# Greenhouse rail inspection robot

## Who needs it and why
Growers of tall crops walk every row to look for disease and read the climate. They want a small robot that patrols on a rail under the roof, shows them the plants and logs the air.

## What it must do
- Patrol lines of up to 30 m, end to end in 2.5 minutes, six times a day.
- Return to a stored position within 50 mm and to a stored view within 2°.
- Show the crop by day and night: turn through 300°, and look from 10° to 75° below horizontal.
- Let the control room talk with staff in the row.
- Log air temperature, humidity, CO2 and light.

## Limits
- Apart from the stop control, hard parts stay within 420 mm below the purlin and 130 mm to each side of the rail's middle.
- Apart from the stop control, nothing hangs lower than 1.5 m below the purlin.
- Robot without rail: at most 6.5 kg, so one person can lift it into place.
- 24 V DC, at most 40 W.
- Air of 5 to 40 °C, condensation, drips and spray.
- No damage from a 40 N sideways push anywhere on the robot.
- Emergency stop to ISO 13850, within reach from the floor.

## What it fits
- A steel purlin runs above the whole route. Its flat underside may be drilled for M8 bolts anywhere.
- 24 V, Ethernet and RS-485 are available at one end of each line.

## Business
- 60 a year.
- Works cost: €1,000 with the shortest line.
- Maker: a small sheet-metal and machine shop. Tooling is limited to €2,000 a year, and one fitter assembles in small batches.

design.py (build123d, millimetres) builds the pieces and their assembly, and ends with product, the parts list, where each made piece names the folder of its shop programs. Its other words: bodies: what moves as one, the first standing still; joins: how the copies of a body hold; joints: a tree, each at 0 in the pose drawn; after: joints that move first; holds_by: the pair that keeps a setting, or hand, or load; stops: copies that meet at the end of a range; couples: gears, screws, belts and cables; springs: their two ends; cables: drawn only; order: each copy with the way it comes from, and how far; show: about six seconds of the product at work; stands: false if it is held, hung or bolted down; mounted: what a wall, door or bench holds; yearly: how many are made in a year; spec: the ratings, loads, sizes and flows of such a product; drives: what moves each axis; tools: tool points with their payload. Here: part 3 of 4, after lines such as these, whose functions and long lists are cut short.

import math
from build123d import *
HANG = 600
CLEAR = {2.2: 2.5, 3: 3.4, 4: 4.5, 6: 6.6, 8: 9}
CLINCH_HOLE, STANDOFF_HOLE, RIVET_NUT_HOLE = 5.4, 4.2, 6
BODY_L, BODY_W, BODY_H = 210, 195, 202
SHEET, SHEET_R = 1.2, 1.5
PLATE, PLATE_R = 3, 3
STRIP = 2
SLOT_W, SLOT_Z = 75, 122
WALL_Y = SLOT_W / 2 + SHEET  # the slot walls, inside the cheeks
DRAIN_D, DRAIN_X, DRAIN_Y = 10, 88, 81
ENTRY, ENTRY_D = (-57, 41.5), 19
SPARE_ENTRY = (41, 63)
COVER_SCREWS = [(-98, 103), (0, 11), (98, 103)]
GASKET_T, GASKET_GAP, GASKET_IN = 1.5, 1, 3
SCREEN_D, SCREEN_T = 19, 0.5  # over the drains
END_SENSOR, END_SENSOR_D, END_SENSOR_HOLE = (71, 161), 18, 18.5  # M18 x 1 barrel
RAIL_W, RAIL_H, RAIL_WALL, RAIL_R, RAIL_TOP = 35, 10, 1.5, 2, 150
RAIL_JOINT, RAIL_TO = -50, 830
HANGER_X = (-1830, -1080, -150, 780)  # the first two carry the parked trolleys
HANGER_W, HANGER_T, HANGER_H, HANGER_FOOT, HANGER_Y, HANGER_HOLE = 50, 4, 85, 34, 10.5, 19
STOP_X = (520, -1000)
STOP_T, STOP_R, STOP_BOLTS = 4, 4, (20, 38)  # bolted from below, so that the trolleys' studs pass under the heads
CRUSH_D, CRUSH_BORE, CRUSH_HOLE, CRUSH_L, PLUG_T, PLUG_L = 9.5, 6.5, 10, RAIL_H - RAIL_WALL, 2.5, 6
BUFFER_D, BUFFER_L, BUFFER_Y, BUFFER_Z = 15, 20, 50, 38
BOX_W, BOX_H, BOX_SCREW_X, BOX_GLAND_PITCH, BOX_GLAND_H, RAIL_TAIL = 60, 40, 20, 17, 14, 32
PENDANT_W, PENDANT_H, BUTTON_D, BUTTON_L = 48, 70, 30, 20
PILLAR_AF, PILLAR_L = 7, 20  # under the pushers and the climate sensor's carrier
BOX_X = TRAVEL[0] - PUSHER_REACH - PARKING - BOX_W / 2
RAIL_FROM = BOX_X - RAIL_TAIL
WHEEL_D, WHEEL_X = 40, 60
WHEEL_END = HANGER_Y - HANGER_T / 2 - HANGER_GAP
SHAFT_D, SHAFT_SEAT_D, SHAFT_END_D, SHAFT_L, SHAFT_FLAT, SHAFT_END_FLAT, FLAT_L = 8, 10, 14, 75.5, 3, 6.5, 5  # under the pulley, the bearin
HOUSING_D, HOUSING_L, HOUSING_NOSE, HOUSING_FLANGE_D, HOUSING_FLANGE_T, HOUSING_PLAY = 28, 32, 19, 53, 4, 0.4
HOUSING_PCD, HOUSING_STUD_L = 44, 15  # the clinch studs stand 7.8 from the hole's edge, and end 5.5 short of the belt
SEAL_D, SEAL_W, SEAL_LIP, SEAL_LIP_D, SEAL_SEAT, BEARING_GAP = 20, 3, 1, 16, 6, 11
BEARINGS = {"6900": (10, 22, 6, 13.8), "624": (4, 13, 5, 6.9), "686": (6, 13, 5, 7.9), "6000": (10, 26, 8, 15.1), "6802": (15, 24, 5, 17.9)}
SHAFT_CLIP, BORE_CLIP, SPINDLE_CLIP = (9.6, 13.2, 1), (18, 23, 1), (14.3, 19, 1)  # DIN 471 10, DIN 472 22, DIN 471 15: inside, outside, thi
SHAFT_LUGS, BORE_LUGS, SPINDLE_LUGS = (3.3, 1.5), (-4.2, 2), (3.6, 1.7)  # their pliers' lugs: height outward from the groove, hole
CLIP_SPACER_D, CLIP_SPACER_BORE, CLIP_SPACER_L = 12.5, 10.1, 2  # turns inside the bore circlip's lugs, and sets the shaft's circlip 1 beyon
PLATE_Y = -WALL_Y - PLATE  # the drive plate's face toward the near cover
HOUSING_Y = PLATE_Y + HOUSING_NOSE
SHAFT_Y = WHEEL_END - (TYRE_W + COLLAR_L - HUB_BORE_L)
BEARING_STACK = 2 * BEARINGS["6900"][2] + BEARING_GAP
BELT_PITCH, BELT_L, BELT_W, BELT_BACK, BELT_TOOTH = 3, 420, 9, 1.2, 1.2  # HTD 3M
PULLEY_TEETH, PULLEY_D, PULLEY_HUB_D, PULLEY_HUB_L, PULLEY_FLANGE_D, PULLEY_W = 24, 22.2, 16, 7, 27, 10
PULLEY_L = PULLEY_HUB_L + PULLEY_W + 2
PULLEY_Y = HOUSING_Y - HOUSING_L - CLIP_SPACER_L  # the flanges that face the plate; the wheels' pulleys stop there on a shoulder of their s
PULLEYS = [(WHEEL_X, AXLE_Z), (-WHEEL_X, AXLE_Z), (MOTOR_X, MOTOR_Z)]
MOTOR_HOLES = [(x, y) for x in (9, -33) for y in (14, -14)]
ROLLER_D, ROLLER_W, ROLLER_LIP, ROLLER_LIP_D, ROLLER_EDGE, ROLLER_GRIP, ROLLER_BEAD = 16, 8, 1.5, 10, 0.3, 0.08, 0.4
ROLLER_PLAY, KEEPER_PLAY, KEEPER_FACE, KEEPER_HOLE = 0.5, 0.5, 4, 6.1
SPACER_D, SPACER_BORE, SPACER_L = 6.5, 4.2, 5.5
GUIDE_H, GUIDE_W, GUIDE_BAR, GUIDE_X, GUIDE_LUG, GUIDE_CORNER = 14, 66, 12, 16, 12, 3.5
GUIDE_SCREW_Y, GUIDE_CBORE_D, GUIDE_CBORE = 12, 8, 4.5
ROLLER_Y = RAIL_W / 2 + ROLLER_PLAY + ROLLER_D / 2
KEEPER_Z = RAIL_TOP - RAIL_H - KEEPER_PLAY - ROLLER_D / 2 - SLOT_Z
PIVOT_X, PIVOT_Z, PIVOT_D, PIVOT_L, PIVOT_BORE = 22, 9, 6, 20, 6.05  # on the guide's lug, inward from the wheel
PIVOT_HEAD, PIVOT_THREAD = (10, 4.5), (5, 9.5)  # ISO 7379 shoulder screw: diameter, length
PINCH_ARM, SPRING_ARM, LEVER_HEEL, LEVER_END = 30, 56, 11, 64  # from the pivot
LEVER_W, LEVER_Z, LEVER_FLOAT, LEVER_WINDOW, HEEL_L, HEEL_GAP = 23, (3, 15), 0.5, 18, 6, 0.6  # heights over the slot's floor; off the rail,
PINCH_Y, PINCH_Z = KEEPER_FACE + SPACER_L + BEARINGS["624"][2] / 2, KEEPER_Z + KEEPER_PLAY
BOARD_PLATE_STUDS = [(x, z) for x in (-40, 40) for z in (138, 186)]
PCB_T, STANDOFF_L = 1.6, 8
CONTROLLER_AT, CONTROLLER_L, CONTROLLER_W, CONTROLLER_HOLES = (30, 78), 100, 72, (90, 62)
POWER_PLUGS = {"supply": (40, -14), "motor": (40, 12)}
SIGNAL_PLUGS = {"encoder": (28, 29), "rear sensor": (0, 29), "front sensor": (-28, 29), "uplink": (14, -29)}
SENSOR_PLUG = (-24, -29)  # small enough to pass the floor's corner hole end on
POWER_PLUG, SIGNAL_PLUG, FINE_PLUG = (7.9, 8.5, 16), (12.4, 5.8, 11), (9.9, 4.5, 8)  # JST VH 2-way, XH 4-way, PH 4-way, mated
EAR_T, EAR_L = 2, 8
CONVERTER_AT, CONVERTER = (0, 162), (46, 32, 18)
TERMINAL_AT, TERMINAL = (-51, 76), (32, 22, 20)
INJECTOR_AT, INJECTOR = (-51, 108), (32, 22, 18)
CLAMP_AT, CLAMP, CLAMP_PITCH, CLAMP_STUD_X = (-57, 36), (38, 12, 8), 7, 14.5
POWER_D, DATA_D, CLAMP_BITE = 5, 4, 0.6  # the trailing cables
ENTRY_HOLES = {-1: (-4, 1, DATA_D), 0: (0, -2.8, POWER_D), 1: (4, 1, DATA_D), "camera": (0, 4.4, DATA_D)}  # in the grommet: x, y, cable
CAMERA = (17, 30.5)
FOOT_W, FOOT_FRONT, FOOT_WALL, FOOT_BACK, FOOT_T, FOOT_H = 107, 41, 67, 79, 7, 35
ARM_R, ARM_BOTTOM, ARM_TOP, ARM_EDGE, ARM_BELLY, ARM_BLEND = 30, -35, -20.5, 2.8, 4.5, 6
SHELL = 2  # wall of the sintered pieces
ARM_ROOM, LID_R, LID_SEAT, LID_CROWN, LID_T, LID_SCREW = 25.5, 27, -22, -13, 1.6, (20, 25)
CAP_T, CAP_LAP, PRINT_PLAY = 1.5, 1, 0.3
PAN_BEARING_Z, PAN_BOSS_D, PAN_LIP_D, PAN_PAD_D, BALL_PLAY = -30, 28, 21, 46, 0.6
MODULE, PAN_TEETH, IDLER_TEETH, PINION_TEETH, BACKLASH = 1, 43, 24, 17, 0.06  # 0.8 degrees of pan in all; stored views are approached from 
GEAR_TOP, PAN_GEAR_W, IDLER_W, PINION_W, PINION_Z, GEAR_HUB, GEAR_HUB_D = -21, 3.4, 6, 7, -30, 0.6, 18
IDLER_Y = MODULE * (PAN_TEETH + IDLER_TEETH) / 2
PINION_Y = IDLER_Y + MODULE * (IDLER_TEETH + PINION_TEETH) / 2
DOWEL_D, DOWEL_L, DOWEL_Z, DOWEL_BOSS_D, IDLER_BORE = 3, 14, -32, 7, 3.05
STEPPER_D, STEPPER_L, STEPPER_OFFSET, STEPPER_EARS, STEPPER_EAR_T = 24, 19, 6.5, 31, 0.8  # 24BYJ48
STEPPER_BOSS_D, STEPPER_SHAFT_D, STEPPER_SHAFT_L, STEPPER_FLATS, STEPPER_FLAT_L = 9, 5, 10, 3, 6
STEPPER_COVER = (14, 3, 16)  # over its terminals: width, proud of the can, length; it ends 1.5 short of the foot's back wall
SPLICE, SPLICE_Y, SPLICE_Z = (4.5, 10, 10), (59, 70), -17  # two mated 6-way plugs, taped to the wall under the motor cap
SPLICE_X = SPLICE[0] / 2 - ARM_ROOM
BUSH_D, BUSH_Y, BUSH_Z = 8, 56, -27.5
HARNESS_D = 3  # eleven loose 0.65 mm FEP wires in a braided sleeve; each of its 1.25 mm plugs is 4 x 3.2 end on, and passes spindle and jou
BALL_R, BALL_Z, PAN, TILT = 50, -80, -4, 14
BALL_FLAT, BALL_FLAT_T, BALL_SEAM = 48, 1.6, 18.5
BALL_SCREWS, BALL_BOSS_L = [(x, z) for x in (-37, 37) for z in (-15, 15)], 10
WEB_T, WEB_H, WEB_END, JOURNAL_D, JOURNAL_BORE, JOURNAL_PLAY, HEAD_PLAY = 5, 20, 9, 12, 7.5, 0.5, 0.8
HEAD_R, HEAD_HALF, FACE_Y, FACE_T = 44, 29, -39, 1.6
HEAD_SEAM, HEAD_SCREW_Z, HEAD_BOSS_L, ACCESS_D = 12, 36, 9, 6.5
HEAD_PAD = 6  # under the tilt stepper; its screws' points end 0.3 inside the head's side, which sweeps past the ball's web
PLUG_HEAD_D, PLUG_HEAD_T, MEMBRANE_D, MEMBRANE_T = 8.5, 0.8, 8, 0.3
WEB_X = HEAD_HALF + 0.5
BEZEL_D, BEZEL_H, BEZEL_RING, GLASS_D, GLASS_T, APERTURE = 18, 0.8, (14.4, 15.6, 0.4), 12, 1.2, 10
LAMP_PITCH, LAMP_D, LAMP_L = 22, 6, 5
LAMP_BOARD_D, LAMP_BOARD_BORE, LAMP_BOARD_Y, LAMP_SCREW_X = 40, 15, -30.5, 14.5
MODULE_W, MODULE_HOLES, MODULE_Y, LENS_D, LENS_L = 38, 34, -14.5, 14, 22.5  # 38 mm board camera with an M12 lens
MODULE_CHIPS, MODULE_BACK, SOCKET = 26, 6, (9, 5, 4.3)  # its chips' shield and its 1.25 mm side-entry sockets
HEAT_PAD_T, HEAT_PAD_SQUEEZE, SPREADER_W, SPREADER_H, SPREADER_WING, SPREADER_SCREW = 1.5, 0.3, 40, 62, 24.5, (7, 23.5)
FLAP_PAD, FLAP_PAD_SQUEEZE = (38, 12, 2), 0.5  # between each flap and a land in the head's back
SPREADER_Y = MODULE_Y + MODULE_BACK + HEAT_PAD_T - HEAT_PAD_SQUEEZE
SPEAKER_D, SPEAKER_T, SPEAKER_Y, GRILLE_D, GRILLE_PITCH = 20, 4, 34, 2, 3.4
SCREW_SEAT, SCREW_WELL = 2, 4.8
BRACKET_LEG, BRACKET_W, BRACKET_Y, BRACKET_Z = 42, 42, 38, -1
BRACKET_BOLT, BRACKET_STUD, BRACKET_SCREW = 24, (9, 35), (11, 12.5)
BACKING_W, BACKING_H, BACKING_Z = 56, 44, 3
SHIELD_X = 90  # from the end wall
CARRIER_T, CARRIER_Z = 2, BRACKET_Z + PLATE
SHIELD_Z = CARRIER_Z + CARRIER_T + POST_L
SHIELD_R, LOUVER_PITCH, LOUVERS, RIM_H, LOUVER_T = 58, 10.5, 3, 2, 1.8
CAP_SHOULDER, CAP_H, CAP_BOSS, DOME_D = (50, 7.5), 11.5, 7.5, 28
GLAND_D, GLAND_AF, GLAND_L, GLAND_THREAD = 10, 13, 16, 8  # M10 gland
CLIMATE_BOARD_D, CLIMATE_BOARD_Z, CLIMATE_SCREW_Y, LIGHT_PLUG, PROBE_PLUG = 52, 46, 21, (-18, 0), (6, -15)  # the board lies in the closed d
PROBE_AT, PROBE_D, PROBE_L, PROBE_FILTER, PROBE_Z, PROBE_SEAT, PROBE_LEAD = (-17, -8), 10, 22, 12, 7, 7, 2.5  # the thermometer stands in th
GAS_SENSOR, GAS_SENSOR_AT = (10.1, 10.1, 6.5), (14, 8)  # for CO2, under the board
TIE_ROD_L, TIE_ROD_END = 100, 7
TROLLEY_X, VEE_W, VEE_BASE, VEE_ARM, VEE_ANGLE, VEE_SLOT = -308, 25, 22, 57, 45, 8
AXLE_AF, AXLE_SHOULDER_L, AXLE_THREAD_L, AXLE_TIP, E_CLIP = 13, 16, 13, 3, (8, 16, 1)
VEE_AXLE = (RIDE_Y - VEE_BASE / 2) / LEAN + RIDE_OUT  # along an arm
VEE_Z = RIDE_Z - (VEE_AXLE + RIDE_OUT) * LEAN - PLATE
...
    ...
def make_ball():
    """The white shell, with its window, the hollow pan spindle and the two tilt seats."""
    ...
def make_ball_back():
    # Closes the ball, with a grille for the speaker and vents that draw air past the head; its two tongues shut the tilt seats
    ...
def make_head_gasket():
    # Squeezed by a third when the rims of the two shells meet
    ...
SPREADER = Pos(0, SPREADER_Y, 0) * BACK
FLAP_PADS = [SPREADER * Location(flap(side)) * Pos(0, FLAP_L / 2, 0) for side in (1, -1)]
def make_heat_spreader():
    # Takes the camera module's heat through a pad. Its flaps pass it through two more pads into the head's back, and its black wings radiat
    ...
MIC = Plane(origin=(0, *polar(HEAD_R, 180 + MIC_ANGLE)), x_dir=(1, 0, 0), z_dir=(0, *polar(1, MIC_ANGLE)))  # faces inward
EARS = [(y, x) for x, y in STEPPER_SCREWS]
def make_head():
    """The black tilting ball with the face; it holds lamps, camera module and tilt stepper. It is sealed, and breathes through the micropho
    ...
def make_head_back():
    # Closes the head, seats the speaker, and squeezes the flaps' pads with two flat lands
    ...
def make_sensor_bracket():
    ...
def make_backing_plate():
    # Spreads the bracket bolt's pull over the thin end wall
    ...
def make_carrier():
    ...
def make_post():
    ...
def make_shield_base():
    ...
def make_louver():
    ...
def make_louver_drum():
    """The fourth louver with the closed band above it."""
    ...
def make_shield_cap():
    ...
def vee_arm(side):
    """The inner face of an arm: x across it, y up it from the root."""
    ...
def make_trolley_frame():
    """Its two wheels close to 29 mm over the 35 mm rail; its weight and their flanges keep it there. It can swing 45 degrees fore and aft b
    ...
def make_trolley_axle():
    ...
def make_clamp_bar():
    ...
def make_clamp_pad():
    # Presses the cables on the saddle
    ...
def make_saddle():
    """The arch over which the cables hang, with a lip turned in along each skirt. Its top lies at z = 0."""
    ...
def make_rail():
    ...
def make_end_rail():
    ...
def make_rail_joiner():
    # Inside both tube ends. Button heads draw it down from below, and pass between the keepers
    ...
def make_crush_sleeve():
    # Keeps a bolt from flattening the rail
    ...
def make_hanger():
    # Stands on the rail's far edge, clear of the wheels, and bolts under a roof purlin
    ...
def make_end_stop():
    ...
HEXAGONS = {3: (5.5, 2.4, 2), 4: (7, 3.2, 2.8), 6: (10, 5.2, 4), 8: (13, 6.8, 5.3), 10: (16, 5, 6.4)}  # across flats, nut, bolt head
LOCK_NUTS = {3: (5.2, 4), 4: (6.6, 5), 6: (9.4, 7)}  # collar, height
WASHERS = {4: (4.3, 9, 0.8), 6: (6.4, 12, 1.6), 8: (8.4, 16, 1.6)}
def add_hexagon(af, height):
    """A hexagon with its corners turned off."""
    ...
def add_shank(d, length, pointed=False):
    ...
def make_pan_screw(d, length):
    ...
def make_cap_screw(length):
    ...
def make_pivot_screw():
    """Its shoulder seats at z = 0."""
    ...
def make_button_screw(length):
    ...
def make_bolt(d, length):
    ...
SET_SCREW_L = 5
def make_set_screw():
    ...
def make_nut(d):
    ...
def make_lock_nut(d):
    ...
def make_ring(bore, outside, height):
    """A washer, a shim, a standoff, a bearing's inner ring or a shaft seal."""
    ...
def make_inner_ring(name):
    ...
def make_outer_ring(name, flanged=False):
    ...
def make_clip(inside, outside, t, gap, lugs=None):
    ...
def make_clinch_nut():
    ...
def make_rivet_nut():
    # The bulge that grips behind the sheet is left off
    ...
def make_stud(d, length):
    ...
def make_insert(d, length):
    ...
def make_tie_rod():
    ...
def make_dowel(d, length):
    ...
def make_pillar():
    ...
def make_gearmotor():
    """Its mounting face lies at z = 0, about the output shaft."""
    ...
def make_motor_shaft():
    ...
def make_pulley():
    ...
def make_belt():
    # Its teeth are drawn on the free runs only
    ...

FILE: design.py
def make_stepper():
    """Its mounting face lies at z = 0, about the output shaft."""
    with BuildPart() as stepper:
        extrude(circles(Plane.XY, STEPPER_D, [(0, STEPPER_OFFSET)]), -STEPPER_L)
        with Locations((0, STEPPER_OFFSET, 0)):
            Box(STEPPER_COVER[0], STEPPER_D / 2 + STEPPER_COVER[1], STEPPER_COVER[2], align=(Align.CENTER, Align.MIN, Align.MAX))
        with BuildSketch():
            with Locations((0, STEPPER_OFFSET)):
                SlotCenterToCenter(STEPPER_EARS, 6)
        extrude(amount=-STEPPER_EAR_T)
        Cylinder(STEPPER_BOSS_D / 2, 1.5, align=ON)
        holes(Plane.XY, CLEAR[2.2], STEPPER_SCREWS, 1)
        holes(Plane.XY, STEPPER_SHAFT_D + 0.06, [(0, 0)], 8)
    return stepper.part


def make_stepper_shaft():
    with BuildPart() as shaft:
        extrude(circles(level(-8), STEPPER_SHAFT_D), 8 + STEPPER_SHAFT_L - STEPPER_FLAT_L)
        extrude(stepper_key(), STEPPER_SHAFT_L)
        chamfer(shaft.faces().sort_by(Axis.Z)[-1].edges(), 0.4)
    return shaft.part


SOCKET_OUT = (MODULE_W - SOCKET[1]) / 2
MODULE_SOCKETS = {"network": ((-SOCKET_OUT, 5), 90), "pan": ((-SOCKET_OUT, -5), 90), "tilt": ((-7, SOCKET_OUT), 0), "speaker": ((-7, -SOCKET_OUT), 0), "lamps": ((SOCKET_OUT, 0), 90)}
LAMP_PLUG, LAMP_PLUG_IN, LAMP_PLUG_GRIP = (4, 5.5, 3.2), 3, 0.04  # PicoBlade 3-way; its friction ribs grip the socket's sides
LAMP_PLUG_AT = Pos(MODULE_W / 2 - LAMP_PLUG_IN + LAMP_PLUG[0] / 2, 0, -PCB_T - SOCKET[2] / 2)


def make_heat_pad():
    with BuildPart() as pad:
        Box(MODULE_CHIPS, MODULE_CHIPS, HEAT_PAD_T, align=UNDER)
    return pad.part


def make_flap_pad():
    with BuildPart() as pad:
        Box(*FLAP_PAD, align=ON)
    return pad.part


def make_camera_module():
    with BuildPart() as module:
        Box(MODULE_W, MODULE_W, PCB_T, align=UNDER)
        Box(MODULE_CHIPS, MODULE_CHIPS, MODULE_BACK, align=UNDER)
        for (x, y), turn in MODULE_SOCKETS.values():
            with Locations(Pos(x, y, -PCB_T) * Rot(0, 0, turn)):
                Box(*SOCKET, align=UNDER)
        with Locations(LAMP_PLUG_AT):
            Box(LAMP_PLUG[0], LAMP_PLUG[1] - LAMP_PLUG_GRIP, LAMP_PLUG[2], mode=CUT)
        Box(17, 17, 10, align=ON)
        Cylinder(LENS_D / 2, LENS_L, align=ON)
        holes(Plane.XY, CLEAR[2.2], MODULE_SCREWS, PCB_T)
    return module.part


def make_lamp_plug():
    with BuildPart() as plug:
        Box(*LAMP_PLUG)
    return plug.part


def make_disc(d, height):
    """The lens glass, the speaker, the microphone's membrane or a drain's screen."""
    with BuildPart() as disc:
        Cylinder(d / 2, height, align=ON)
    return disc.part


def make_lamp_lens():
    with BuildPart() as lens:
        Cylinder(LAMP_D / 2, LAMP_L, align=UNDER)
        revolve(half_section([(0, 0), (LAMP_D / 2 - 0.6, 0), (1, -1.2), (1, -0.6), (0, -0.4)]), Axis.Z, mode=CUT)
    return lens.part


SENSOR_IN, SENSOR_OUT, SENSOR_NUT_D, SENSOR_NUT_T = 32, 11, 21, 5


def make_end_sensor():
    with BuildPart() as sensor:
        extrude(circles(level(-SENSOR_IN), END_SENSOR_D), SENSOR_IN + SENSOR_OUT)
        chamfer(sensor.edges().filter_by(GeomType.CIRCLE), 0.8)
    return sensor.part


def make_sensor_window():
    with BuildPart() as window:
        Cylinder(END_SENSOR_D / 2 - 1.2, 2.5, align=ON)
        extrude(circles(level(2.5), END_SENSOR_D - 5), -0.6, mode=CUT)
    return window.part


def make_sensor_nut():
    with BuildPart() as nut:
        with BuildSketch():
            RegularPolygon(SENSOR_NUT_D / 2, 12)
        extrude(amount=SENSOR_NUT_T)
        Hole(END_SENSOR_D / 2)
    return nut.part


def make_grommet(hole, outside, proud, bores=(), wall=SHEET):
    """As it is stretched over its cables; without bores it is a blanking plug."""
    with BuildPart() as grommet:
        revolve(half_section([(0, -proud), (outside / 2 - proud / 2, -proud), (outside / 2, -proud / 2), (outside / 2, 0), (hole / 2, 0), (hole / 2, wall),
                              (hole / 2 + 1, wall), (hole / 2, wall + 1.5), (0, wall + 1.5)]), Axis.Z)
        for x, y, d in bores:
            holes(Plane.XY, d, [(x, y)], hole + wall)
    return grommet.part


def make_gland():
    with BuildPart() as gland:
        add_hexagon(GLAND_AF, 4)
        Cylinder(GLAND_AF / 2, GLAND_L, align=ON)
        fillet(gland.edges().sort_by(Axis.Z)[-1], 3.5)
        with BuildSketch(level(4)):
            Circle(GLAND_AF)
            Circle(GLAND_AF / 2 - 1, mode=CUT)
        extrude(amount=0.8, mode=CUT)
        Cylinder(GLAND_D / 2, GLAND_THREAD, align=UNDER)
        Hole(DATA_D / 2)
    return gland.part


def make_probe():
    with BuildPart() as probe:
        Cylinder(PROBE_D / 2, PROBE_L - PROBE_FILTER, align=ON)
        Cylinder(PROBE_D / 2 - 0.4, PROBE_L, align=ON)
        fillet(probe.edges().sort_by(Axis.Z)[-1], 3)
    return probe.part


def make_gas_sensor():
    with BuildPart() as sensor:
        Box(*GAS_SENSOR, align=ON)
        holes(level(GAS_SENSOR[2]), 5, [(0, 0)], 0.3)  # its filter
    return sensor.part


DOME_H = 13


def make_light_sensor():
    with BuildPart() as dome:
        Cylinder(DOME_D / 2, DOME_H, align=ON)
        fillet(dome.edges().sort_by(Axis.Z)[-1], DOME_H - 2)
        Cylinder(DOME_D / 2 - 3.1, 2 * SHELL, align=UNDER)
    return dome.part


def make_plug(size):
    """A keyed plug in its socket."""
    length, width, height = size
    with BuildPart() as plug:
        Box(length, width, 0.65 * height, align=ON)
        Box(length - 1.6, width - 1.6, height, align=ON)
        with Locations((0, width / 4, 0)):
            Box(length / 3, width / 2, 0.9 * height, align=ON)
    return plug.part


def add_unit(size):
    """A potted case with two ears."""
    length, width, height = size
    Box(length, width, height, align=ON)
    Box(length + 2 * EAR_L + 1, EAR_L + 2, EAR_T, align=ON)
    holes(Plane.XY, CLEAR[3], [(side * (length + EAR_L + 1) / 2, 0) for side in (1, -1)], EAR_T)


def make_converter():
    with BuildPart() as converter:
        add_unit(CONVERTER)
        with Locations((0, 0, CONVERTER[2])):
            with GridLocations(5, 0, 8, 1):
                Box(2.5, CONVERTER[1], 6, mode=CUT)
    return converter.part


def make_terminal_block():
    with BuildPart() as block:
        add_unit(TERMINAL)
        with Locations((0, -TERMINAL[1] / 4, TERMINAL[2])):
            with GridLocations(7, 0, 4, 1):
                Cylinder(2.2, 4, mode=CUT)
        with Locations((0, TERMINAL[1] / 3, TERMINAL[2])):
            Box(26, 6, 4, align=ON)
    return block.part


def make_injector():
    with BuildPart() as injector:
        add_unit(INJECTOR)
        with Locations((-8, 0, 0), (8, 0, 0)):
            Box(11.7, 8, INJECTOR[2] + 6, align=ON)
    return injector.part


def make_splice():
    with BuildPart() as splice:
        Box(*SPLICE, align=ON)
    return splice.part


def make_buffer():
    with BuildPart() as buffer:
        Cylinder(BUFFER_D / 2, BUFFER_L, align=ON)
        fillet(buffer.edges().sort_by(Axis.Z)[-1], 2)
        add_shank(4, 10)
    return buffer.part


def make_rail_plug():
    with BuildPart() as plug:
        for less, length in ((0, PLUG_T), (RAIL_WALL, -PLUG_L)):
            with BuildSketch(Plane.YZ):
                RectangleRounded(RAIL_W - 2 * less, RAIL_H - 2 * less, RAIL_R - less)
            extrude(amount=length)
    return plug.part


def make_junction_box():
    with BuildPart() as box:
        Box(BOX_W, BOX_W, BOX_H, align=UNDER)
        fillet(box.edges().filter_by(Axis.Z), 6)
        extrude(circles(level(-BOX_H), GLAND_AF, [(-BOX_GLAND_PITCH, 0), *((0, k * BOX_GLAND_PITCH) for k in (-1, 0, 1))]), -BOX_GLAND_H)
        extrude(circles(Plane.YZ.offset(-BOX_W / 2), GLAND_AF, [(k * BOX_GLAND_PITCH, -BOX_H / 2) for k in (-1, 0, 1)]), -BOX_GLAND_H)  # inlets: 24 V, RS-485, Ethernet
        holes(Plane.XY, 6, [(-BOX_SCREW_X, 0), (BOX_SCREW_X, 0)], 12)
    return box.part


def make_pendant():
    with BuildPart() as pendant:
        Box(PENDANT_W, PENDANT_W, PENDANT_H, align=ON)
        fillet(pendant.edges().filter_by(Axis.Y), 8)
        extrude(circles(level(PENDANT_H), GLAND_AF), BOX_GLAND_H)
    return pendant.part


def make_stop_button():
    with BuildPart() as button:
        Cylinder(BUTTON_D / 3, BUTTON_L / 2, align=ON)
        extrude(circles(level(BUTTON_L / 2), BUTTON_D), BUTTON_L / 2)
        fillet(button.edges().sort_by(Axis.Z)[-1], BUTTON_L / 3)
    return button.part


# ---------------------------------------------------------------- places

def at(x, y, z, turn=UP):
    return Pos(x, y, z + HANG) * turn


def up(z):
    return Pos(0, 0, z)


SIDES = (at(0, 0, 0), at(0, 0, 0, HALF_TURN))
COVER_HOLES = [*(side * Pos(x, -BODY_W / 2, z) * FRONT for side in SIDES for x, z in COVER_SCREWS), *(side * Pos(x, y, BODY_H) for side in SIDES for x, y in TOP_SCREWS)]
PUSHER_SEATS = [at(-BODY_L / 2, y, z, LEFT) for y, z in PUSHERS]
END_SENSORS = (at(BODY_L / 2, *END_SENSOR, RIGHT), at(-BODY_L / 2, *END_SENSOR, LEFT))
AXLES = [at(x, 0, z, FRONT) for x, z in PULLEYS]  # z runs toward the near cover
WHEEL_BEARINGS = [axle * up(SEAL_SEAT - HOUSING_Y + z) for axle in AXLES[:2] for z in (0, BEARINGS["6900"][2] + BEARING_GAP)]
CLIP_SEATS = [axle * up(SEAL_SEAT - HOUSING_Y + BEARING_STACK) for axle in AXLES[:2]]
MOTOR = AXLES[2] * up(WALL_Y)
PULLEY_SEATS = [*(axle * up(PULLEY_L - PULLEY_Y) * FLIP for axle in AXLES[:2]), AXLES[2] * up(-PULLEY_Y - PULLEY_HUB_L)]
GUIDES = [side * Pos(WHEEL_X, 0, SLOT_Z) for side in SIDES]
SIDE_SEATS = [guide * Pos(GUIDE_X, y, GUIDE_H) for guide in GUIDES for y in (-ROLLER_Y, ROLLER_Y)]
KEEPER_SEATS = [guide * Pos(0, 0, KEEPER_Z) * turn * up(KEEPER_FACE) for guide in GUIDES for turn in (FRONT, BACK)]
LEVER = at(PIVOT_X - WHEEL_X, -PINCH_Y, SLOT_Z)
PIVOT = LEVER * Pos(0, PINCH_Y - KEEPER_FACE, PIVOT_Z) * FRONT
PINCH_SEAT = LEVER * Pos(PINCH_ARM, LEVER_GAP / 2, PINCH_Z) * FRONT
ROLLER_SEATS = [*SIDE_SEATS, PINCH_SEAT, *KEEPER_SEATS]
PINCH = len(SIDE_SEATS) + 1  # the pinch roller's number; the keepers follow it
ROLLER_TOP = SPACER_L + BEARINGS["624"][2]
KEEPER_TOP = ROLLER_TOP + SPACER_L  # M6 heads and nuts are too wide for the rollers' lips, and stand off
PANEL_Y = WALL_Y + SHEET
CONTROLLER = at(CONTROLLER_AT[0], WALL_Y + STANDOFF_L, CONTROLLER_AT[1], BACK)
FOOT = at(*CAMERA, 0)
BALL = FOOT * up(BALL_Z) * Rot(0, 0, PAN)
HEAD = BALL * Rot(TILT, 0, 0)
IDLER_TURN, PINION_TURN = -90 + 180 / IDLER_TEETH - PAN * PAN_TEETH / IDLER_TEETH, -90 + PAN * PAN_TEETH / PINION_TEETH
STEPPERS = (FOOT * Pos(0, PINION_Y, GEAR_TOP) * FLIP, HEAD * Pos(HEAD_HALF - HEAD_PAD, 0, 0) * RIGHT)
BRACKET = at(BODY_L / 2, BRACKET_Y, BRACKET_Z)
BRACKET_SCREWS = [BRACKET * Pos(BRACKET_SCREW[0], side * BRACKET_SCREW[1], 0) for side in (1, -1)]
SHIELD = at(BODY_L / 2 + SHIELD_X, BRACKET_Y, 0)
CAP_Z = SHIELD_Z + (LOUVERS + 2) * LOUVER_PITCH
CLIMATE_BOARD = SHIELD * up(SHIELD_Z + CLIMATE_BOARD_Z)
TROLLEY = at(TROLLEY_X, 0, VEE_Z)
TROLLEY_AXLES = [TROLLEY * Location(vee_arm(side)) * Pos(0, VEE_AXLE, 0) for side in (-1, 1)]
STOPS = (at(STOP_X[0], 0, RAIL_TOP), at(STOP_X[1], 0, RAIL_TOP, HALF_TURN))
PENDANT = Pos(BOX_X - BOX_GLAND_PITCH, 0, 0)
BUFFER_SEATS = [stop * Pos(0, side * BUFFER_Y, BUFFER_Z) for stop in STOPS for side in (-1, 1)]


def each(piece, places):
    return [place * piece for place in places]


if __name__ == "__main__":
    nut = {d: make_nut(d) for d in HEXAGONS}
    lock_nut = {d: make_lock_nut(d) for d in LOCK_NUTS}
    washer = {d: make_ring(*size) for d, size in WASHERS.items()}
    tapping, set_screw, spacer = make_pan_screw(2.2, 6.5), make_set_screw(), make_spacer()
    stepper, stepper_shaft, lamp_lens, buffer = make_stepper(), make_stepper_shaft(), make_lamp_lens(), make_buffer()
    signal_plug, fine_plug = make_plug(SIGNAL_PLUG), make_plug(FINE_PLUG)
    assembly = Compound(children=[
        at(0, 0, RAIL_TOP) * make_rail(),  # Rail-1
        at(0, 0, RAIL_TOP) * make_end_rail(),  # End rail-1
        at(RAIL_JOINT, 0, RAIL_TOP - RAIL_H + RAIL_WALL) * make_rail_joiner(),  # Rail joiner-1
        *each(make_button_screw(8), (at(RAIL_JOINT + x, 0, RAIL_TOP - RAIL_H, DOWN) for x in JOINER_HOLES)),  # Joiner screw
        *each(make_hanger(), (at(x, HANGER_Y, RAIL_TOP, HALF_TURN) for x in HANGER_X)),  # Hanger
        *each(make_end_stop(), STOPS),  # End stop
        *each(make_bolt(6, 25), (at(x, 0, RAIL_TOP - RAIL_H - WASHERS[6][2], DOWN) for x in RAIL_BOLTS)),  # Stop bolt
        *each(make_crush_sleeve(), (at(x, 0, RAIL_TOP - RAIL_H) for x in RAIL_BOLTS + BOX_SCREWS)),  # Crush sleeve
        *each(washer[6], (at(x, 0, RAIL_TOP - RAIL_H, DOWN) for x in RAIL_BOLTS)),  # Stop washer
        *each(lock_nut[6], (at(x, 0, RAIL_TOP + STOP_T) for x in RAIL_BOLTS)),  # Stop nut
        *each(make_rail_plug(), (at(x, 0, RAIL_TOP - RAIL_H / 2, turn) for x, turn in ((RAIL_TO, UP), (RAIL_FROM, HALF_TURN)))),  # Rail plug
        *each(buffer, (seat * LEFT for seat in BUFFER_SEATS)),  # Buffer
        *each(lock_nut[4], (seat * RIGHT * up(STOP_T) for seat in BUFFER_SEATS)),  # Buffer nut
        at(BOX_X, 0, RAIL_TOP - RAIL_H) * make_junction_box(),  # Junction box-1
        *each(make_bolt(6, 20), (at(x, 0, RAIL_TOP) for x in BOX_SCREWS)),  # Box screw
        PENDANT * make_pendant(),  # Stop pendant-1
        PENDANT * Pos(0, -PENDANT_W / 2, PENDANT_H / 2) * FRONT * make_stop_button(),  # Stop button-1

        SIDES[0] * make_tub(),  # Tub-1
        SIDES[0] * make_rear_wall(),  # Rear wall-1
        SIDES[0] * make_slot_channel(),  # Slot channel-1
        *each(make_cover(), SIDES),  # Cover
        *each(make_cover_gasket(), (side * FRONT * up(BODY_W / 2) for side in SIDES)),  # Cover gasket
        *each(make_top_gasket(), (side * Pos(0, -(SLOT_W + CHEEK_W) / 2, COVER_TOP - SHEET - GASKET_T) for side in SIDES)),  # Top gasket
        *each(make_rivet_nut(), COVER_HOLES),  # Cover nut
        *each(washer[4], (hole * up(GASKET_GAP + SHEET) for hole in COVER_HOLES)),  # Cover washer
        *each(make_pan_screw(4, 12), (hole * up(GASKET_GAP + SHEET + WASHERS[4][2]) for hole in COVER_HOLES)),  # Cover screw
        *each(make_stud(4, 10), (seat * up(-SHEET) for seat in PUSHER_SEATS)),  # Pusher stud
        *each(make_pillar(), PUSHER_SEATS),  # Pusher pillar
        *each(buffer, (seat * up(PILLAR_L) for seat in PUSHER_SEATS)),  # Pusher
        at(*ENTRY, 0) * make_grommet(ENTRY_D, 24, 3.5, ENTRY_HOLES.values()),  # Entry grommet-1
        at(*SPARE_ENTRY, 0) * make_grommet(DRAIN_D, 14, 1.5),  # Blanking plug-1
        at(*DRAINS[0], 0) * make_grommet(DRAIN_D, 12, 0.8, [(0, 0, DATA_D)]),  # Corner grommet-1
        *each(make_disc(SCREEN_D, SCREEN_T), (at(x, y, SHEET) for x, y in DRAINS[1:])),  # Drain screen
        *each(make_end_sensor(), END_SENSORS),  # End sensor
        *each(make_sensor_window(), (seat * up(SENSOR_OUT) for seat in END_SENSORS)),  # End sensor window
        *each(make_sensor_nut(), (seat * up(z) for seat in END_SENSORS for z in (0, -SHEET - SENSOR_NUT_T))),  # End sensor nut

        at(0, -WALL_Y, 0, FRONT) * make_drive_plate(),  # Drive plate-1
        *each(make_stud(4, HOUSING_STUD_L), (at(x, -SLOT_W / 2, z, FRONT) for x, z in HOUSING_STUDS)),  # Housing stud
        *each(lock_nut[4], (at(x, PLATE_Y - HOUSING_FLANGE_T, z, FRONT) for x, z in HOUSING_STUDS)),  # Housing nut
        *each(make_bearing_housing(), (axle * up(-HOUSING_Y) for axle in AXLES[:2])),  # Bearing housing
        *each(make_ring(SHAFT_END_D, SEAL_D, SEAL_W), (axle * up(SEAL_LIP - HOUSING_Y) for axle in AXLES[:2])),  # Shaft seal
        *each(make_outer_ring("6900"), WHEEL_BEARINGS),  # Wheel bearing outer
        *each(make_inner_ring("6900"), WHEEL_BEARINGS),  # Wheel bearing inner
        *each(make_bearing_sleeve(), (seat * up(BEARINGS["6900"][2]) for seat in WHEEL_BEARINGS[::2])),  # Bearing sleeve
        *each(make_clip(*BORE_CLIP, 5, BORE_LUGS), CLIP_SEATS),  # Bore circlip
        *each(make_clip_spacer(), CLIP_SEATS),  # Clip spacer
        *each(make_clip(*SHAFT_CLIP, 1.5, SHAFT_LUGS), (seat * up(CLIP_SPACER_L) for seat in CLIP_SEATS)),  # Shaft circlip
        *each(make_wheel_shaft(), (axle * up(-SHAFT_Y) for axle in AXLES[:2])),  # Wheel shaft
        *each(make_wheel_hub(), (axle * up(-WHEEL_END) for axle in AXLES[:2])),  # Wheel hub
        *each(make_tyre(), (axle * up(-WHEEL_END) for axle in AXLES[:2])),  # Tyre
        *each(set_screw, (at(x, WHEEL_END - WHEEL_SET_Z, z + SHAFT_END_FLAT + SET_SCREW_L) for x, z in PULLEYS[:2])),  # Wheel set screw
        MOTOR * make_gearmotor(),  # Gearmotor-1
        MOTOR * make_motor_shaft(),  # Gearmotor shaft-1
        *each(washer[4], (MOTOR * Pos(x, y, PLATE) for x, y in MOTOR_HOLES)),  # Motor washer
        *each(make_cap_screw(10), (MOTOR * Pos(x, y, PLATE + WASHERS[4][2]) for x, y in MOTOR_HOLES)),  # Motor screw
        *each(make_pulley(), PULLEY_SEATS),  # Pulley
        *each(set_screw, (seat * Pos(0, SHAFT_FLAT + SET_SCREW_L, PULLEY_HUB_L / 2) * BACK for seat in PULLEY_SEATS)),  # Pulley set screw
        at(0, PULLEY_Y - 1 - (PULLEY_W - BELT_W) / 2, 0, FRONT) * make_belt(),  # Belt-1

        *each(make_guide_block(), GUIDES),  # Guide block
        *each(make_clinch_nut(), (at(x, y, SLOT_Z - SHEET, DOWN) for x, y in GUIDE_SCREWS)),  # Guide nut
        *each(make_cap_screw(16), (at(x, y, SLOT_Z + GUIDE_H - GUIDE_CBORE) for x, y in GUIDE_SCREWS)),  # Guide screw
        *each(spacer, (*ROLLER_SEATS[:PINCH], PINCH_SEAT * up(ROLLER_TOP))),  # Roller spacer
        *each(make_keeper_spacer(), (seat * up(z) for seat in KEEPER_SEATS for z in (0, ROLLER_TOP))),  # Keeper spacer
        *each(make_inner_ring("624"), (seat * up(SPACER_L) for seat in ROLLER_SEATS[:PINCH])),  # Roller bearing inner
        *each(make_outer_ring("624"), (seat * up(SPACER_L) for seat in ROLLER_SEATS[:PINCH])),  # Roller bearing outer
        *each(make_inner_ring("686"), (seat * up(SPACER_L) for seat in KEEPER_SEATS)),  # Keeper bearing inner
        *each(make_outer_ring("686"), (seat * up(SPACER_L) for seat in KEEPER_SEATS)),  # Keeper bearing outer
        *each(make_roller(), (seat * up(ROLLER_TOP + ROLLER_LIP - ROLLER_W) for seat in ROLLER_SEATS)),  # Roller
        *each(make_cap_screw(20), (seat * up(ROLLER_TOP) for seat in SIDE_SEATS)),  # Roller screw
        *each(make_bolt(6, 50), (seat * up(KEEPER_TOP) for seat in KEEPER_SEATS[::2])),  # Keeper screw
        *each(lock_nut[6], (seat * up(KEEPER_TOP) for seat in KEEPER_SEATS[1::2])),  # Keeper nut
        LEVER * make_pinch_lever(),  # Pinch lever-1
        PIVOT * make_pivot_screw(),  # Pivot screw-1
        LEVER * Pos(PINCH_ARM, -LEVER_W / 2, PINCH_Z) * FRONT * make_cap_screw(30),  # Pinch screw-1
        LEVER * Pos(PINCH_ARM, LEVER_W / 2, PINCH_Z) * BACK * lock_nut[4],  # Pinch nut-1
        LEVER * Pos(SPRING_ARM, 0, 0) * make_pinch_spring(),  # Pinch spring-1

        at(0, PANEL_Y, 0, FRONT) * make_board_plate(),  # Board plate-1
        *each(make_stud(4, 10), (at(x, SLOT_W / 2, z, BACK) for x, z in BOARD_PLATE_STUDS)),  # Plate stud
        *each(lock_nut[4], (at(x, PANEL_Y, z, BACK) for x, z in BOARD_PLATE_STUDS)),  # Plate nut
        *each(make_ring(3, STANDOFF_HOLE, STANDOFF_L), (at(x, WALL_Y, z, BACK) for x, z in STANDOFFS)),  # Standoff
        CONTROLLER * make_controller_board(),  # Controller board-1
        *each(make_pan_screw(3, 8), (CONTROLLER * Pos(x, y, PCB_T) for x, y in CONTROLLER_SCREWS)),  # Controller screw

        *each(make_plug(POWER_PLUG), (CONTROLLER * Pos(x, y, PCB_T) * Rot(0, 0, 90) for x, y in POWER_PLUGS.values())),  # Power plug
        *each(signal_plug, (CONTROLLER * Pos(x, y, PCB_T) for x, y in SIGNAL_PLUGS.values())),  # Signal plug
        CONTROLLER * Pos(*SENSOR_PLUG, PCB_T) * fine_plug,  # Sensor plug-1
        at(CONVERTER_AT[0], PANEL_Y, CONVERTER_AT[1], BACK) * make_converter(),  # Converter-1
        at(TERMINAL_AT[0], PANEL_Y, TERMINAL_AT[1], BACK) * make_terminal_block(),  # Fused terminal-1
        at(INJECTOR_AT[0], PANEL_Y, INJECTOR_AT[1], BACK) * make_injector(),  # Power injector-1
        *each(make_stud(3, 8), (at(x, WALL_Y, z, BACK) for x, z in UNIT_STUDS)),  # Unit stud
        *each(lock_nut[3], (at(x, PANEL_Y + EAR_T, z, BACK) for x, z in UNIT_STUDS)),  # Unit nut
        at(CLAMP_AT[0], PANEL_Y, CLAMP_AT[1], BACK) * make_cable_clamp(),  # Cable clamp-1
        *each(make_stud(3, 15), (at(x, WALL_Y, z, BACK) for x, z in CLAMP_STUDS)),  # Clamp stud
        *each(lock_nut[3], (at(x, PANEL_Y + CLAMP[2], z, BACK) for x, z in CLAMP_STUDS)),  # Clamp nut

        FOOT * make_camera_foot(),  # Camera foot-1
        FOOT * up(-CAP_T) * make_motor_cap(),  # Motor cap-1
        FOOT * make_arm_lid(),  # Arm lid-1
        *each(tapping, (FOOT * Pos(x, y, LID_HEAD_Z) for x, y in LID_SCREWS)),  # Lid screw
        *each(make_pan_screw(3, 35), (at(x, y, SHEET) for x, y in FOOT_BOLTS)),  # Foot bolt
        *each(nut[3], (at(x, y, -FOOT_T, DOWN) for x, y in FOOT_BOLTS)),  # Foot nut
        *each(make_insert(3, 4), (at(x, y, -FOOT_T, DOWN) for x, y in FOOT_SCREWS)),  # Foot insert
        *each(make_pan_screw(3, 8), (at(x, y, SHEET) for x, y in FOOT_SCREWS)),  # Foot screw
        *each(make_splice(), (FOOT * Pos(SPLICE_X, y, SPLICE_Z) for y in SPLICE_Y)),  # Harness connector
        FOOT * Pos(-ARM_R, BUSH_Y, BUSH_Z) * RIGHT * make_grommet(BUSH_D, BUSH_D + 2, 1.5, [(0, 0, DATA_D)], ARM_R - ARM_ROOM),  # Lead bush-1
        STEPPERS[0] * stepper,  # Pan stepper-1
        FOOT * Pos(0, PINION_Y, GEAR_TOP) * Rot(0, 0, PINION_TURN) * FLIP * stepper_shaft,  # Pan stepper shaft-1
        *each(tapping, (STEPPERS[0] * Pos(x, y, -STEPPER_EAR_T) * DOWN for x, y in STEPPER_SCREWS)),  # Pan stepper screw
        FOOT * Pos(0, PINION_Y, PINION_Z) * Rot(0, 0, PINION_TURN) * make_pan_pinion(),  # Pan pinion-1
        FOOT * Pos(0, IDLER_Y, GEAR_TOP - IDLER_W) * Rot(0, 0, IDLER_TURN) * make_idler_gear(),  # Idler gear-1
        FOOT * Pos(0, IDLER_Y, DOWEL_Z) * make_dowel(DOWEL_D, DOWEL_L),  # Idler pin-1
        FOOT * up(HOME_Z) * Rot(0, 0, PAN + 90) * make_pan_gear(),  # Pan gear-1
        FOOT * up(GEAR_TOP) * make_clip(*SPINDLE_CLIP, 2.5, SPINDLE_LUGS),  # Spindle circlip-1
        FOOT * up(PAN_BEARING_Z) * make_outer_ring("6802"),  # Pan bearing outer-1
        FOOT * up(PAN_BEARING_Z) * make_inner_ring("6802"),  # Pan bearing inner-1
        BALL * make_ball(),  # Ball-1
        BALL * make_ball_back(),  # Ball back-1
        *each(tapping, (BALL * Pos(x, BALL_SEAM + SCREW_SEAT, z) * BACK for x, z in BALL_SCREWS)),  # Ball screw
        HEAD * make_head(),  # Head-1
        HEAD * make_head_back(),  # Head back-1
        HEAD * Pos(0, HEAD_SEAM + GASKET_GAP, 0) * FRONT * make_head_gasket(),  # Head gasket-1
        *each(make_pan_screw(2.2, 9.5), (HEAD * Pos(x, HEAD_SEAM + GASKET_GAP + SCREW_SEAT, z) * BACK for x, z in HEAD_SCREWS)),  # Head screw
        *each(make_grommet(ACCESS_D, PLUG_HEAD_D, PLUG_HEAD_T, wall=SHELL - PLUG_HEAD_T), (HEAD * Pos(PLUG_HEAD_T - HEAD_HALF, y, z) * RIGHT for y, z in EARS)),  # Head plug
        HEAD * Pos(SHELL - HEAD_HALF, 0, 0) * LEFT * make_grommet(JOURNAL_BORE, JOURNAL_BORE + 2.5, 1.2, [(0, 0, HARNESS_D)], WEB_X + WEB_T + SHELL - HEAD_HALF),  # Journal grommet-1
        HEAD * Location(MIC) * up(SHELL + 1) * make_disc(MEMBRANE_D, MEMBRANE_T),  # Membrane-1
        STEPPERS[1] * stepper,  # Tilt stepper-1
        BALL * Pos(HEAD_HALF - HEAD_PAD, 0, 0) * RIGHT * Rot(0, 0, 90) * stepper_shaft,  # Tilt stepper shaft-1
        *each(tapping, (STEPPERS[1] * Pos(x, y, -STEPPER_EAR_T) * DOWN for x, y in STEPPER_SCREWS)),  # Tilt stepper screw
        HEAD * Pos(0, MODULE_Y, 0) * FRONT * make_camera_module(),  # Camera module-1
        HEAD * Pos(0, MODULE_Y, 0) * FRONT * LAMP_PLUG_AT * make_lamp_plug(),  # Lamp plug-1
        *each(tapping, (HEAD * Pos(x, MODULE_Y + PCB_T, z) * BACK for x, z in MODULE_SCREWS)),  # Module screw
        HEAD * Pos(0, SPREADER_Y + HEAT_PAD_SQUEEZE, 0) * BACK * make_heat_pad(),  # Heat pad-1
        HEAD * SPREADER * make_heat_spreader(),  # Heat spreader-1
        *each(make_flap_pad(), (HEAD * place for place in FLAP_PADS)),  # Flap pad
        *each(tapping, (HEAD * Pos(x, SPREADER_Y + SHEET, z) * BACK for x, z in SPREADER_SCREWS)),  # Spreader screw
        HEAD * Pos(0, LAMP_BOARD_Y, 0) * FRONT * make_lamp_board(),  # Lamp board-1
        *each(tapping, (HEAD * Pos(x, LAMP_BOARD_Y, z) * BACK for x, z in LAMP_SCREWS)),  # Lamp screw
        *each(lamp_lens, (HEAD * Pos(x, FACE_Y, z) * FRONT for x, z in LAMPS[:2])),  # White lamp lens
        *each(lamp_lens, (HEAD * Pos(x, FACE_Y, z) * FRONT for x, z in LAMPS[2:])),  # Infrared lamp lens
        HEAD * Pos(0, FACE_Y - BEZEL_H, 0) * BACK * make_disc(GLASS_D, GLASS_T),  # Lens glass-1
        HEAD * Pos(0, SPEAKER_Y, 0) * BACK * make_disc(SPEAKER_D, SPEAKER_T),  # Speaker-1

        BRACKET * make_sensor_bracket(),  # Sensor bracket-1
        at(BODY_L / 2 + PLATE, *WALL_BOLT, RIGHT) * make_bolt(8, 16),  # Wall bolt-1
        at(BODY_L / 2 - SHEET, BRACKET_Y, BACKING_Z, Rot(0, 0, -90) * FRONT) * make_backing_plate(),  # Backing plate-1
        at(BODY_L / 2 - SHEET - PLATE, *WALL_BOLT, LEFT) * nut[8],  # Wall nut-1
        at(BODY_L / 2 - SHEET, *WALL_STUD, RIGHT) * make_stud(4, 10),  # Bracket stud-1
        at(BODY_L / 2 + PLATE, *WALL_STUD, RIGHT) * nut[4],  # Bracket stud nut-1
        SHIELD * up(CARRIER_Z) * make_carrier(),  # Carrier-1
        BRACKET * Pos(BRACKET_BOLT, 0, PLATE + CARRIER_T) * make_bolt(8, 16),  # Carrier bolt-1
        BRACKET * Pos(BRACKET_BOLT, 0, 0) * DOWN * washer[8],  # Carrier washer-1
        BRACKET * Pos(BRACKET_BOLT, 0, -WASHERS[8][2]) * DOWN * nut[8],  # Carrier nut-1
        *each(make_pan_screw(3, 35), (seat * up(PLATE + CARRIER_T) for seat in BRACKET_SCREWS)),  # Carrier screw
        *each(nut[3], (seat * DOWN for seat in BRACKET_SCREWS)),  # Carrier screw nut
        *each(make_pillar(), (SHIELD * Pos(x, y, CARRIER_Z) * DOWN for x, y in PILLARS)),  # Pillar
        *each(make_pan_screw(4, 8), (SHIELD * Pos(x, y, CARRIER_Z + CARRIER_T) for x, y in PILLARS)),  # Pillar screw
        *each(make_post(), (SHIELD * Pos(x, y, CARRIER_Z + CARRIER_T) for x, y in POSTS)),  # Post
        *each(make_tie_rod(), (SHIELD * Pos(x, y, CARRIER_Z - TIE_ROD_END + TIE_ROD_L) for x, y in POSTS)),  # Tie rod
        *each(lock_nut[4], (SHIELD * Pos(x, y, CARRIER_Z) * DOWN for x, y in POSTS)),  # Tie nut
        *each(make_insert(4, 8), (SHIELD * Pos(x, y, CAP_Z - CAP_BOSS) * DOWN for x, y in POSTS)),  # Cap insert
        SHIELD * up(SHIELD_Z) * make_shield_base(),  # Shield base-1
        *each(make_louver(), (SHIELD * up(SHIELD_Z + k * LOUVER_PITCH) for k in range(LOUVERS))),  # Louver
        SHIELD * up(SHIELD_Z + LOUVERS * LOUVER_PITCH) * make_louver_drum(),  # Louver drum-1
        SHIELD * up(CAP_Z) * make_shield_cap(),  # Shield cap-1
        SHIELD * up(CAP_Z + CAP_H) * make_light_sensor(),  # Light sensor-1
        SHIELD * up(SHIELD_Z) * DOWN * make_gland(),  # Gland-1
        SHIELD * up(SHIELD_Z + SHELL) * nut[10],  # Gland nut-1
        CLIMATE_BOARD * make_climate_board(),  # Climate board-1
        *each(tapping, (CLIMATE_BOARD * Pos(x, y, PCB_T) for x, y in CLIMATE_SCREWS)),  # Climate screw
        CLIMATE_BOARD * DOWN * signal_plug,  # Climate plug-1
        CLIMATE_BOARD * Pos(*LIGHT_PLUG, PCB_T) * Rot(0, 0, 90) * fine_plug,  # Light plug-1
        CLIMATE_BOARD * Pos(*PROBE_PLUG, 0) * DOWN * fine_plug,  # Probe plug-1
        CLIMATE_BOARD * Pos(*GAS_SENSOR_AT, 0) * DOWN * make_gas_sensor(),  # Gas sensor-1
        SHIELD * Pos(*PROBE_AT, SHIELD_Z + PROBE_Z) * make_probe(),  # Probe-1

        TROLLEY * make_trolley_frame(),  # Trolley frame-1
        *each(make_trolley_axle(), TROLLEY_AXLES),  # Trolley axle
        *each(washer[6], (axle * up(-PLATE) * DOWN for axle in TROLLEY_AXLES)),  # Axle washer
        *each(lock_nut[6], (axle * up(-PLATE - WASHERS[6][2]) * DOWN for axle in TROLLEY_AXLES)),  # Axle nut
        *each(make_inner_ring("6000"), (axle * up(AXLE_SHOULDER_L) for axle in TROLLEY_AXLES)),  # Trolley bearing inner
        *each(make_outer_ring("6000", flanged=True), (axle * up(AXLE_SHOULDER_L) for axle in TROLLEY_AXLES)),  # Trolley bearing outer
        *each(make_clip(*E_CLIP, 6.5), (axle * up(AXLE_SHOULDER_L + BEARINGS["6000"][2] + 0.05) for axle in TROLLEY_AXLES)),  # Axle clip
        TROLLEY * up(-STRIP) * make_clamp_bar(),  # Clamp bar-1
        TROLLEY * up(-STRIP - PAD_T) * make_clamp_pad(),  # Clamp pad-1
        TROLLEY * up(-STRIP) * make_stud(6, BAR_STUD_L),  # Bar stud-1
        TROLLEY * up(PLATE) * lock_nut[6],  # Bar nut-1
        at(TROLLEY_X, 0, SADDLE_Z) * make_saddle(),  # Saddle-1
        *each(spacer, (at(TROLLEY_X, y, SADDLE_Z) for _, y in SADDLE_BOLTS)),  # Saddle spacer
        *each(make_pan_screw(4, 40), (at(TROLLEY_X, y, VEE_Z) for _, y in SADDLE_BOLTS)),  # Saddle bolt
        *each(lock_nut[4], (at(TROLLEY_X, y, SADDLE_Z - SHEET, DOWN) for _, y in SADDLE_BOLTS)),  # Saddle nut
    ])


# ---------------------------------------------------------------- the product

def n(name, *numbers):
    """Copies of a piece: n("Tyre", 1, 2)."""
    return [f"{name}-{k}" for k in numbers or (1,)]


def all_(name, count):
    return n(name, *range(1, count + 1))


def point(place, x=0, y=0, z=0):
    return [round(v, 3) for v in (place * Pos(x, y, z)).position]


def way(place, x=0, y=0, z=1):
    return [round(v, 5) for v in (place * Pos(x, y, z)).position - place.position]


def put(copies, comes_from=None, travel=30):
    return {"put": copies, **({"from": list(comes_from), "travel": travel} if comes_from else {})}


def group(name, *steps):
    return {"group": name, "steps": list(steps)}


def copies_in(steps):
    return [c for step in steps for c in (copies_in(step["steps"]) if "group" in step else step["put"]) if not c.startswith("@")]


def made(folder, material, finish, **more):
    return {"folder": folder, "material": material, "finish": finish, **more}


def bought(name, finish=None, **more):
    return {"bought": name, **({"finish": finish} if finish else {}), **more}


def thread(male, d, pitch, start, end):
    return {"male": male, "d": d, "pitch": pitch, "from": list(start), "to": list(end)}


def hinge(name, on, place, **more):
    return {"name": name, "type": "hinge", "on": on, "moves": name, "at": point(place), "axis": way(place), **more}


def cable(d, finish, *runs):
    """Each run is a body, a frame and its points: (x, y, z), with a direction after it where the cable must have one."""
    return {"d": d, "finish": finish, "through": [[body, point(place, *p[:3]), *([way(place, *p[3:])] if p[3:] else [])] for body, place, points in runs for p in points]}


PX, NX, PY, NY, PZ, NZ = (1, 0, 0), (-1, 0, 0), (0, 1, 0), (0, -1, 0), (0, 0, 1), (0, 0, -1)
RED, CREAM, WHITE, BLACK, ZINC, YELLOW_ZINC = "#9c1522 paint", "#d6c592 paint", "#eeeeee paint", "#0c0c0e paint", "zinc steel", "brass"
STEPPER_NAME = "24BYJ48 geared stepper motor 5 V 64:1 0.034 N m"
GEARMOTOR_NAME = "DC gear motor 5840 24 V 20 W, worm 25:1, 120 rpm 0.6 N m, shaft 8 x 25, with two Hall channels"
PENDANT_NAME = "pendant emergency stop switch IP65 24 V 10 A normally closed"
SENSOR_NAME = "diffuse photoelectric sensor M18 x 1 5 V NPN normally closed, with background suppression, range set to 30 mm"  # trips 23 mm before the buffers; braking takes 8
TROLLEY_BEARING_NAME = "flanged ball bearing F6000-2RZ 10 x 26 x 8 with non-contact seals and light grease"  # a trolley with its loop drags 0.3 N at most
STAINLESS = "stainless steel"

pieces = {
    "Rail": made("rail", "mild steel S235", ZINC),
    "End rail": made("end_rail", "mild steel S235", ZINC),
    "Rail joiner": made("rail_joiner", "mild steel S235", ZINC),
    "Hanger": made("hanger", "mild steel S235", ZINC),
    "End stop": made("end_stop", "mild steel S235", ZINC),
    "Crush sleeve": made("crush_sleeve", "stainless steel 304", "stainless steel"),
    "Tub": made("tub", "steel DC01", RED),
    "Rear wall": made("rear_wall", "steel DC01", RED),
    "Slot channel": made("slot_channel", "steel DC01", RED),
    "Cover": made("cover", "steel DC01", RED),
    "Cover gasket": made("cover_gasket", "foam", "black foam"),  # closed-cell EPDM
    "Top gasket": made("top_gasket", "foam", "black foam"),
    "Drive plate": made("drive_plate", "mild steel S235", ZINC),
    "Bearing housing": made("bearing_housing", "aluminium 6061-T6", "aluminium"),
    "Bearing sleeve": made("bearing_sleeve", "aluminium 6061-T6", "aluminium"),
    "Clip spacer": made("clip_spacer", "stainless steel 303", "stainless steel"),
    "Wheel shaft": made("wheel_shaft", "stainless steel 303", "stainless steel"),
    "Wheel hub": made("wheel_hub", "aluminium 6061-T6", "aluminium"),
    "Tyre": made("tyre", "TPU", "#a39c8c plastic"),
    "Guide block": made("guide_block", "aluminium 6061-T6", "aluminium"),
    "Pinch lever": made("pinch_lever", "aluminium 6061-T6", "aluminium"),
    "Pinch spring": made("pinch_spring", "stainless steel 304", "stainless steel"),
    "Roller": made("roller", "acetal (POM)", "white plastic", set=True),
    "Roller spacer": made("spacer", "stainless steel 303", "stainless steel"),
    "Saddle spacer": made("spacer", "stainless steel 303", "stainless steel"),
    "Keeper spacer": made("keeper_spacer", "stainless steel 303", "stainless steel"),
    "Board plate": made("board_plate", "aluminium 5052-H32", "aluminium"),
    "Cable clamp": made("cable_clamp", "PA12", "dark grey plastic"),
    "Controller board": made("controller_board", "FR4", "green plastic"),
    "Climate board": made("climate_board", "FR4", "green plastic"),
    "Lamp board": made("lamp_board", "FR4", "black plastic"),
    "Camera foot": made("camera_foot", "PA12", WHITE),
    "Motor cap": made("motor_cap", "PA12", WHITE),
    "Arm lid": made("arm_lid", "PA12", WHITE),
    "Pan gear": made("pan_gear", "acetal (POM)", "white plastic"),
    "Idler gear": made("idler_gear", "acetal (POM)", "white plastic"),
    "Pan pinion": made("pan_pinion", "acetal (POM)", "white plastic"),
    "Ball": made("ball", "PA12", WHITE),
    "Ball back": made("ball_back", "PA12", WHITE),
    "Head": made("head", "PA12", BLACK),
    "Head back": made("head_back", "PA12", BLACK),
    "Head gasket": made("head_gasket", "foam", "black foam"),
    "Heat spreader": made("heat_spreader", "aluminium 5052-H32", "black anodised aluminium"),
    "Sensor bracket": made("sensor_bracket", "mild steel S235", ZINC),
    "Backing plate": made("backing_plate", "mild steel S235", ZINC),
    "Carrier": made("carrier", "structural steel S355", CREAM),
    "Post": made("post", "acetal (POM)", "#ddd3ac plastic"),
    "Shield base": made("shield_base", "PA12", CREAM),
    "Louver": made("louver", "PA12", CREAM),
    "Louver drum": made("louver_drum", "PA12", CREAM),
    "Shield cap": made("shield_cap", "PA12", CREAM),
    "Trolley frame": made("trolley_frame", "mild steel S235", ZINC),
    "Trolley axle": made("trolley_axle", "stainless steel 303", "stainless steel"),
    "Clamp bar": made("clamp_bar", "steel DC01", ZINC),
    "Clamp pad": made("clamp_pad", "rubber EPDM", "black rubber"),
    "Saddle": made("saddle", "steel DC01", ZINC),

    "Gearmotor": bought(GEARMOTOR_NAME, ZINC, material="steel", grams=370, threads=[thread(False, 4, 0.7, (x, y, 0), (x, y, -8)) for x, y in MOTOR_HOLES]),
    "Gearmotor shaft": bought(GEARMOTOR_NAME, "steel", material="steel", grams=20),
    "Pulley": bought("timing pulley HTD 3M 24 teeth bore 8", "aluminium", material="aluminium", grams=13, threads=[thread(False, 4, 0.7, (0, PULLEY_HUB_D / 2, PULLEY_HUB_L / 2), (0, SHAFT_D / 2, PULLEY_HUB_L / 2))]),
    "Belt": bought("timing belt HTD 420-3M-9", "black rubber", material="rubber", grams=10),
    "Pivot screw": bought("shoulder screw ISO 7379 6 x 20 M5", STAINLESS, material="stainless steel", grams=8, threads=[thread(True, PIVOT_THREAD[0], 0.8, (0, 0, 0), (0, 0, -PIVOT_THREAD[1]))]),
    "Shaft seal": bought("radial shaft seal 14 x 20 x 3 NBR", "black rubber", material="rubber NBR", grams=1),
    "Bore circlip": bought("circlip DIN 472 22 x 1", "blackened steel", material="spring steel", grams=1, flexible=True),
    "Shaft circlip": bought("circlip DIN 471 10 x 1", "blackened steel", material="spring steel", grams=0.3, flexible=True),
    "Spindle circlip": bought("circlip DIN 471 15 x 1", "blackened steel", material="spring steel", grams=0.7, flexible=True),
    "Pan stepper": bought(STEPPER_NAME, ZINC, material="steel", grams=28),
    "Pan stepper shaft": bought(STEPPER_NAME, "brass", material="brass", grams=2),
    "Tilt stepper": bought(STEPPER_NAME, ZINC, material="steel", grams=28),
    "Tilt stepper shaft": bought(STEPPER_NAME, "brass", material="brass", grams=2),
    # Of the module's 4 W, 1.8 W is its own heat and the rest goes on to lamps and steppers. The steppers are off at rest, and the lamps burn only in the dark.
    # By day its case runs 23 K over the air and the head's inside 16 K: 68 and 61 C at 45 C. With the lamps on they run 35 and 26 K over the night's 30 C.
    "Camera module": bought("IP board camera module 38 x 38 4 MP 12 V 4 W for air of -30 to 70 C, with M12 lens, microphone, and stepper, lamp and speaker outputs", "black plastic", material="FR4", grams=26),
    "Lens glass": bought("coated glass window 12 x 1.2", "#4a5a62 glass", material="glass", grams=0.4),
    "White lamp lens": bought("LED collimator lens 6 mm, amber", "#d9933f plastic", material="acrylic", grams=0.1),
    "Infrared lamp lens": bought("LED collimator lens 6 mm, clear", "#b8bec2 plastic", material="acrylic", grams=0.1),
    "Speaker": bought("waterproof speaker 20 mm 8 ohm 1 W", "black plastic", material="plastic", grams=3),
    "Harness connector": bought("keyed wire-to-wire connector 1.25 mm 6-way", "white plastic", material="PA6", grams=0.5),
    "Heat pad": bought("soft self-adhesive thermal pad 26 x 26 x 1.5, 3 W/mK", "grey rubber", material="silicone", grams=3),
    "Flap pad": bought("soft self-adhesive thermal pad 38 x 12 x 2, 3 W/mK", "grey rubber", material="silicone", grams=2.5),
    "Lamp plug": bought("keyed crimp plug 1.25 mm 3-way 1 A", "white plastic", material="PA6", grams=0.1),
    "Head plug": bought("blind rubber grommet for a 6.5 mm hole", "black rubber", material="rubber EPDM", grams=0.2),
    "Journal grommet": bought("slit rubber grommet for a 3 mm lead in a 7.5 mm hole", "black rubber", material="rubber EPDM", grams=0.4),
    "Membrane": bought("self-adhesive waterproof acoustic vent 8 mm, ePTFE on a polyester carrier", "black plastic", material="PET", grams=0.02),
    "Probe": bought("SHT31 temperature and humidity probe 10 x 22, potted in an ABS body, with a sintered filter cap and lead, 3.3 V", "white plastic", material="ABS", grams=3),
    "End sensor": bought(SENSOR_NAME, "#e08a1e plastic", material="ABS", grams=22, threads=[thread(True, END_SENSOR_D, 1, (0, 0, SENSOR_OUT), (0, 0, -SENSOR_IN))]),
    "End sensor window": bought(SENSOR_NAME, "#3a2038 plastic", material="acrylic", grams=1),
    "End sensor nut": bought("lock nut M18 x 1", "black plastic", material="PA6", grams=1, threads=[thread(False, END_SENSOR_D, 1, (0, 0, 0), (0, 0, SENSOR_NUT_T))]),
    "Light sensor": bought("BH1750 light sensor in a 28 mm diffuser dome, 3.3 V", "white plastic", material="acrylic", grams=7),
    "Gas sensor": bought("SCD41 CO2 sensor 10.1 x 10.1 x 6.5, 400 to 5000 ppm, 3.3 V", "grey plastic", material="plastic", grams=0.6),
    "Converter": bought("DC-DC converter 24 V to 12 V 3 A 36 W, potted", "aluminium", material="aluminium", grams=50),
    "Fused terminal": bought("terminal block 4-way 32 V 10 A with a 3.15 A slow fuse", "grey plastic", material="PA6", grams=20),
    "Power injector": bought("passive PoE injector 12 V with a 1 A resettable fuse and two RJ45 plugs", "black plastic", material="ABS", grams=18),
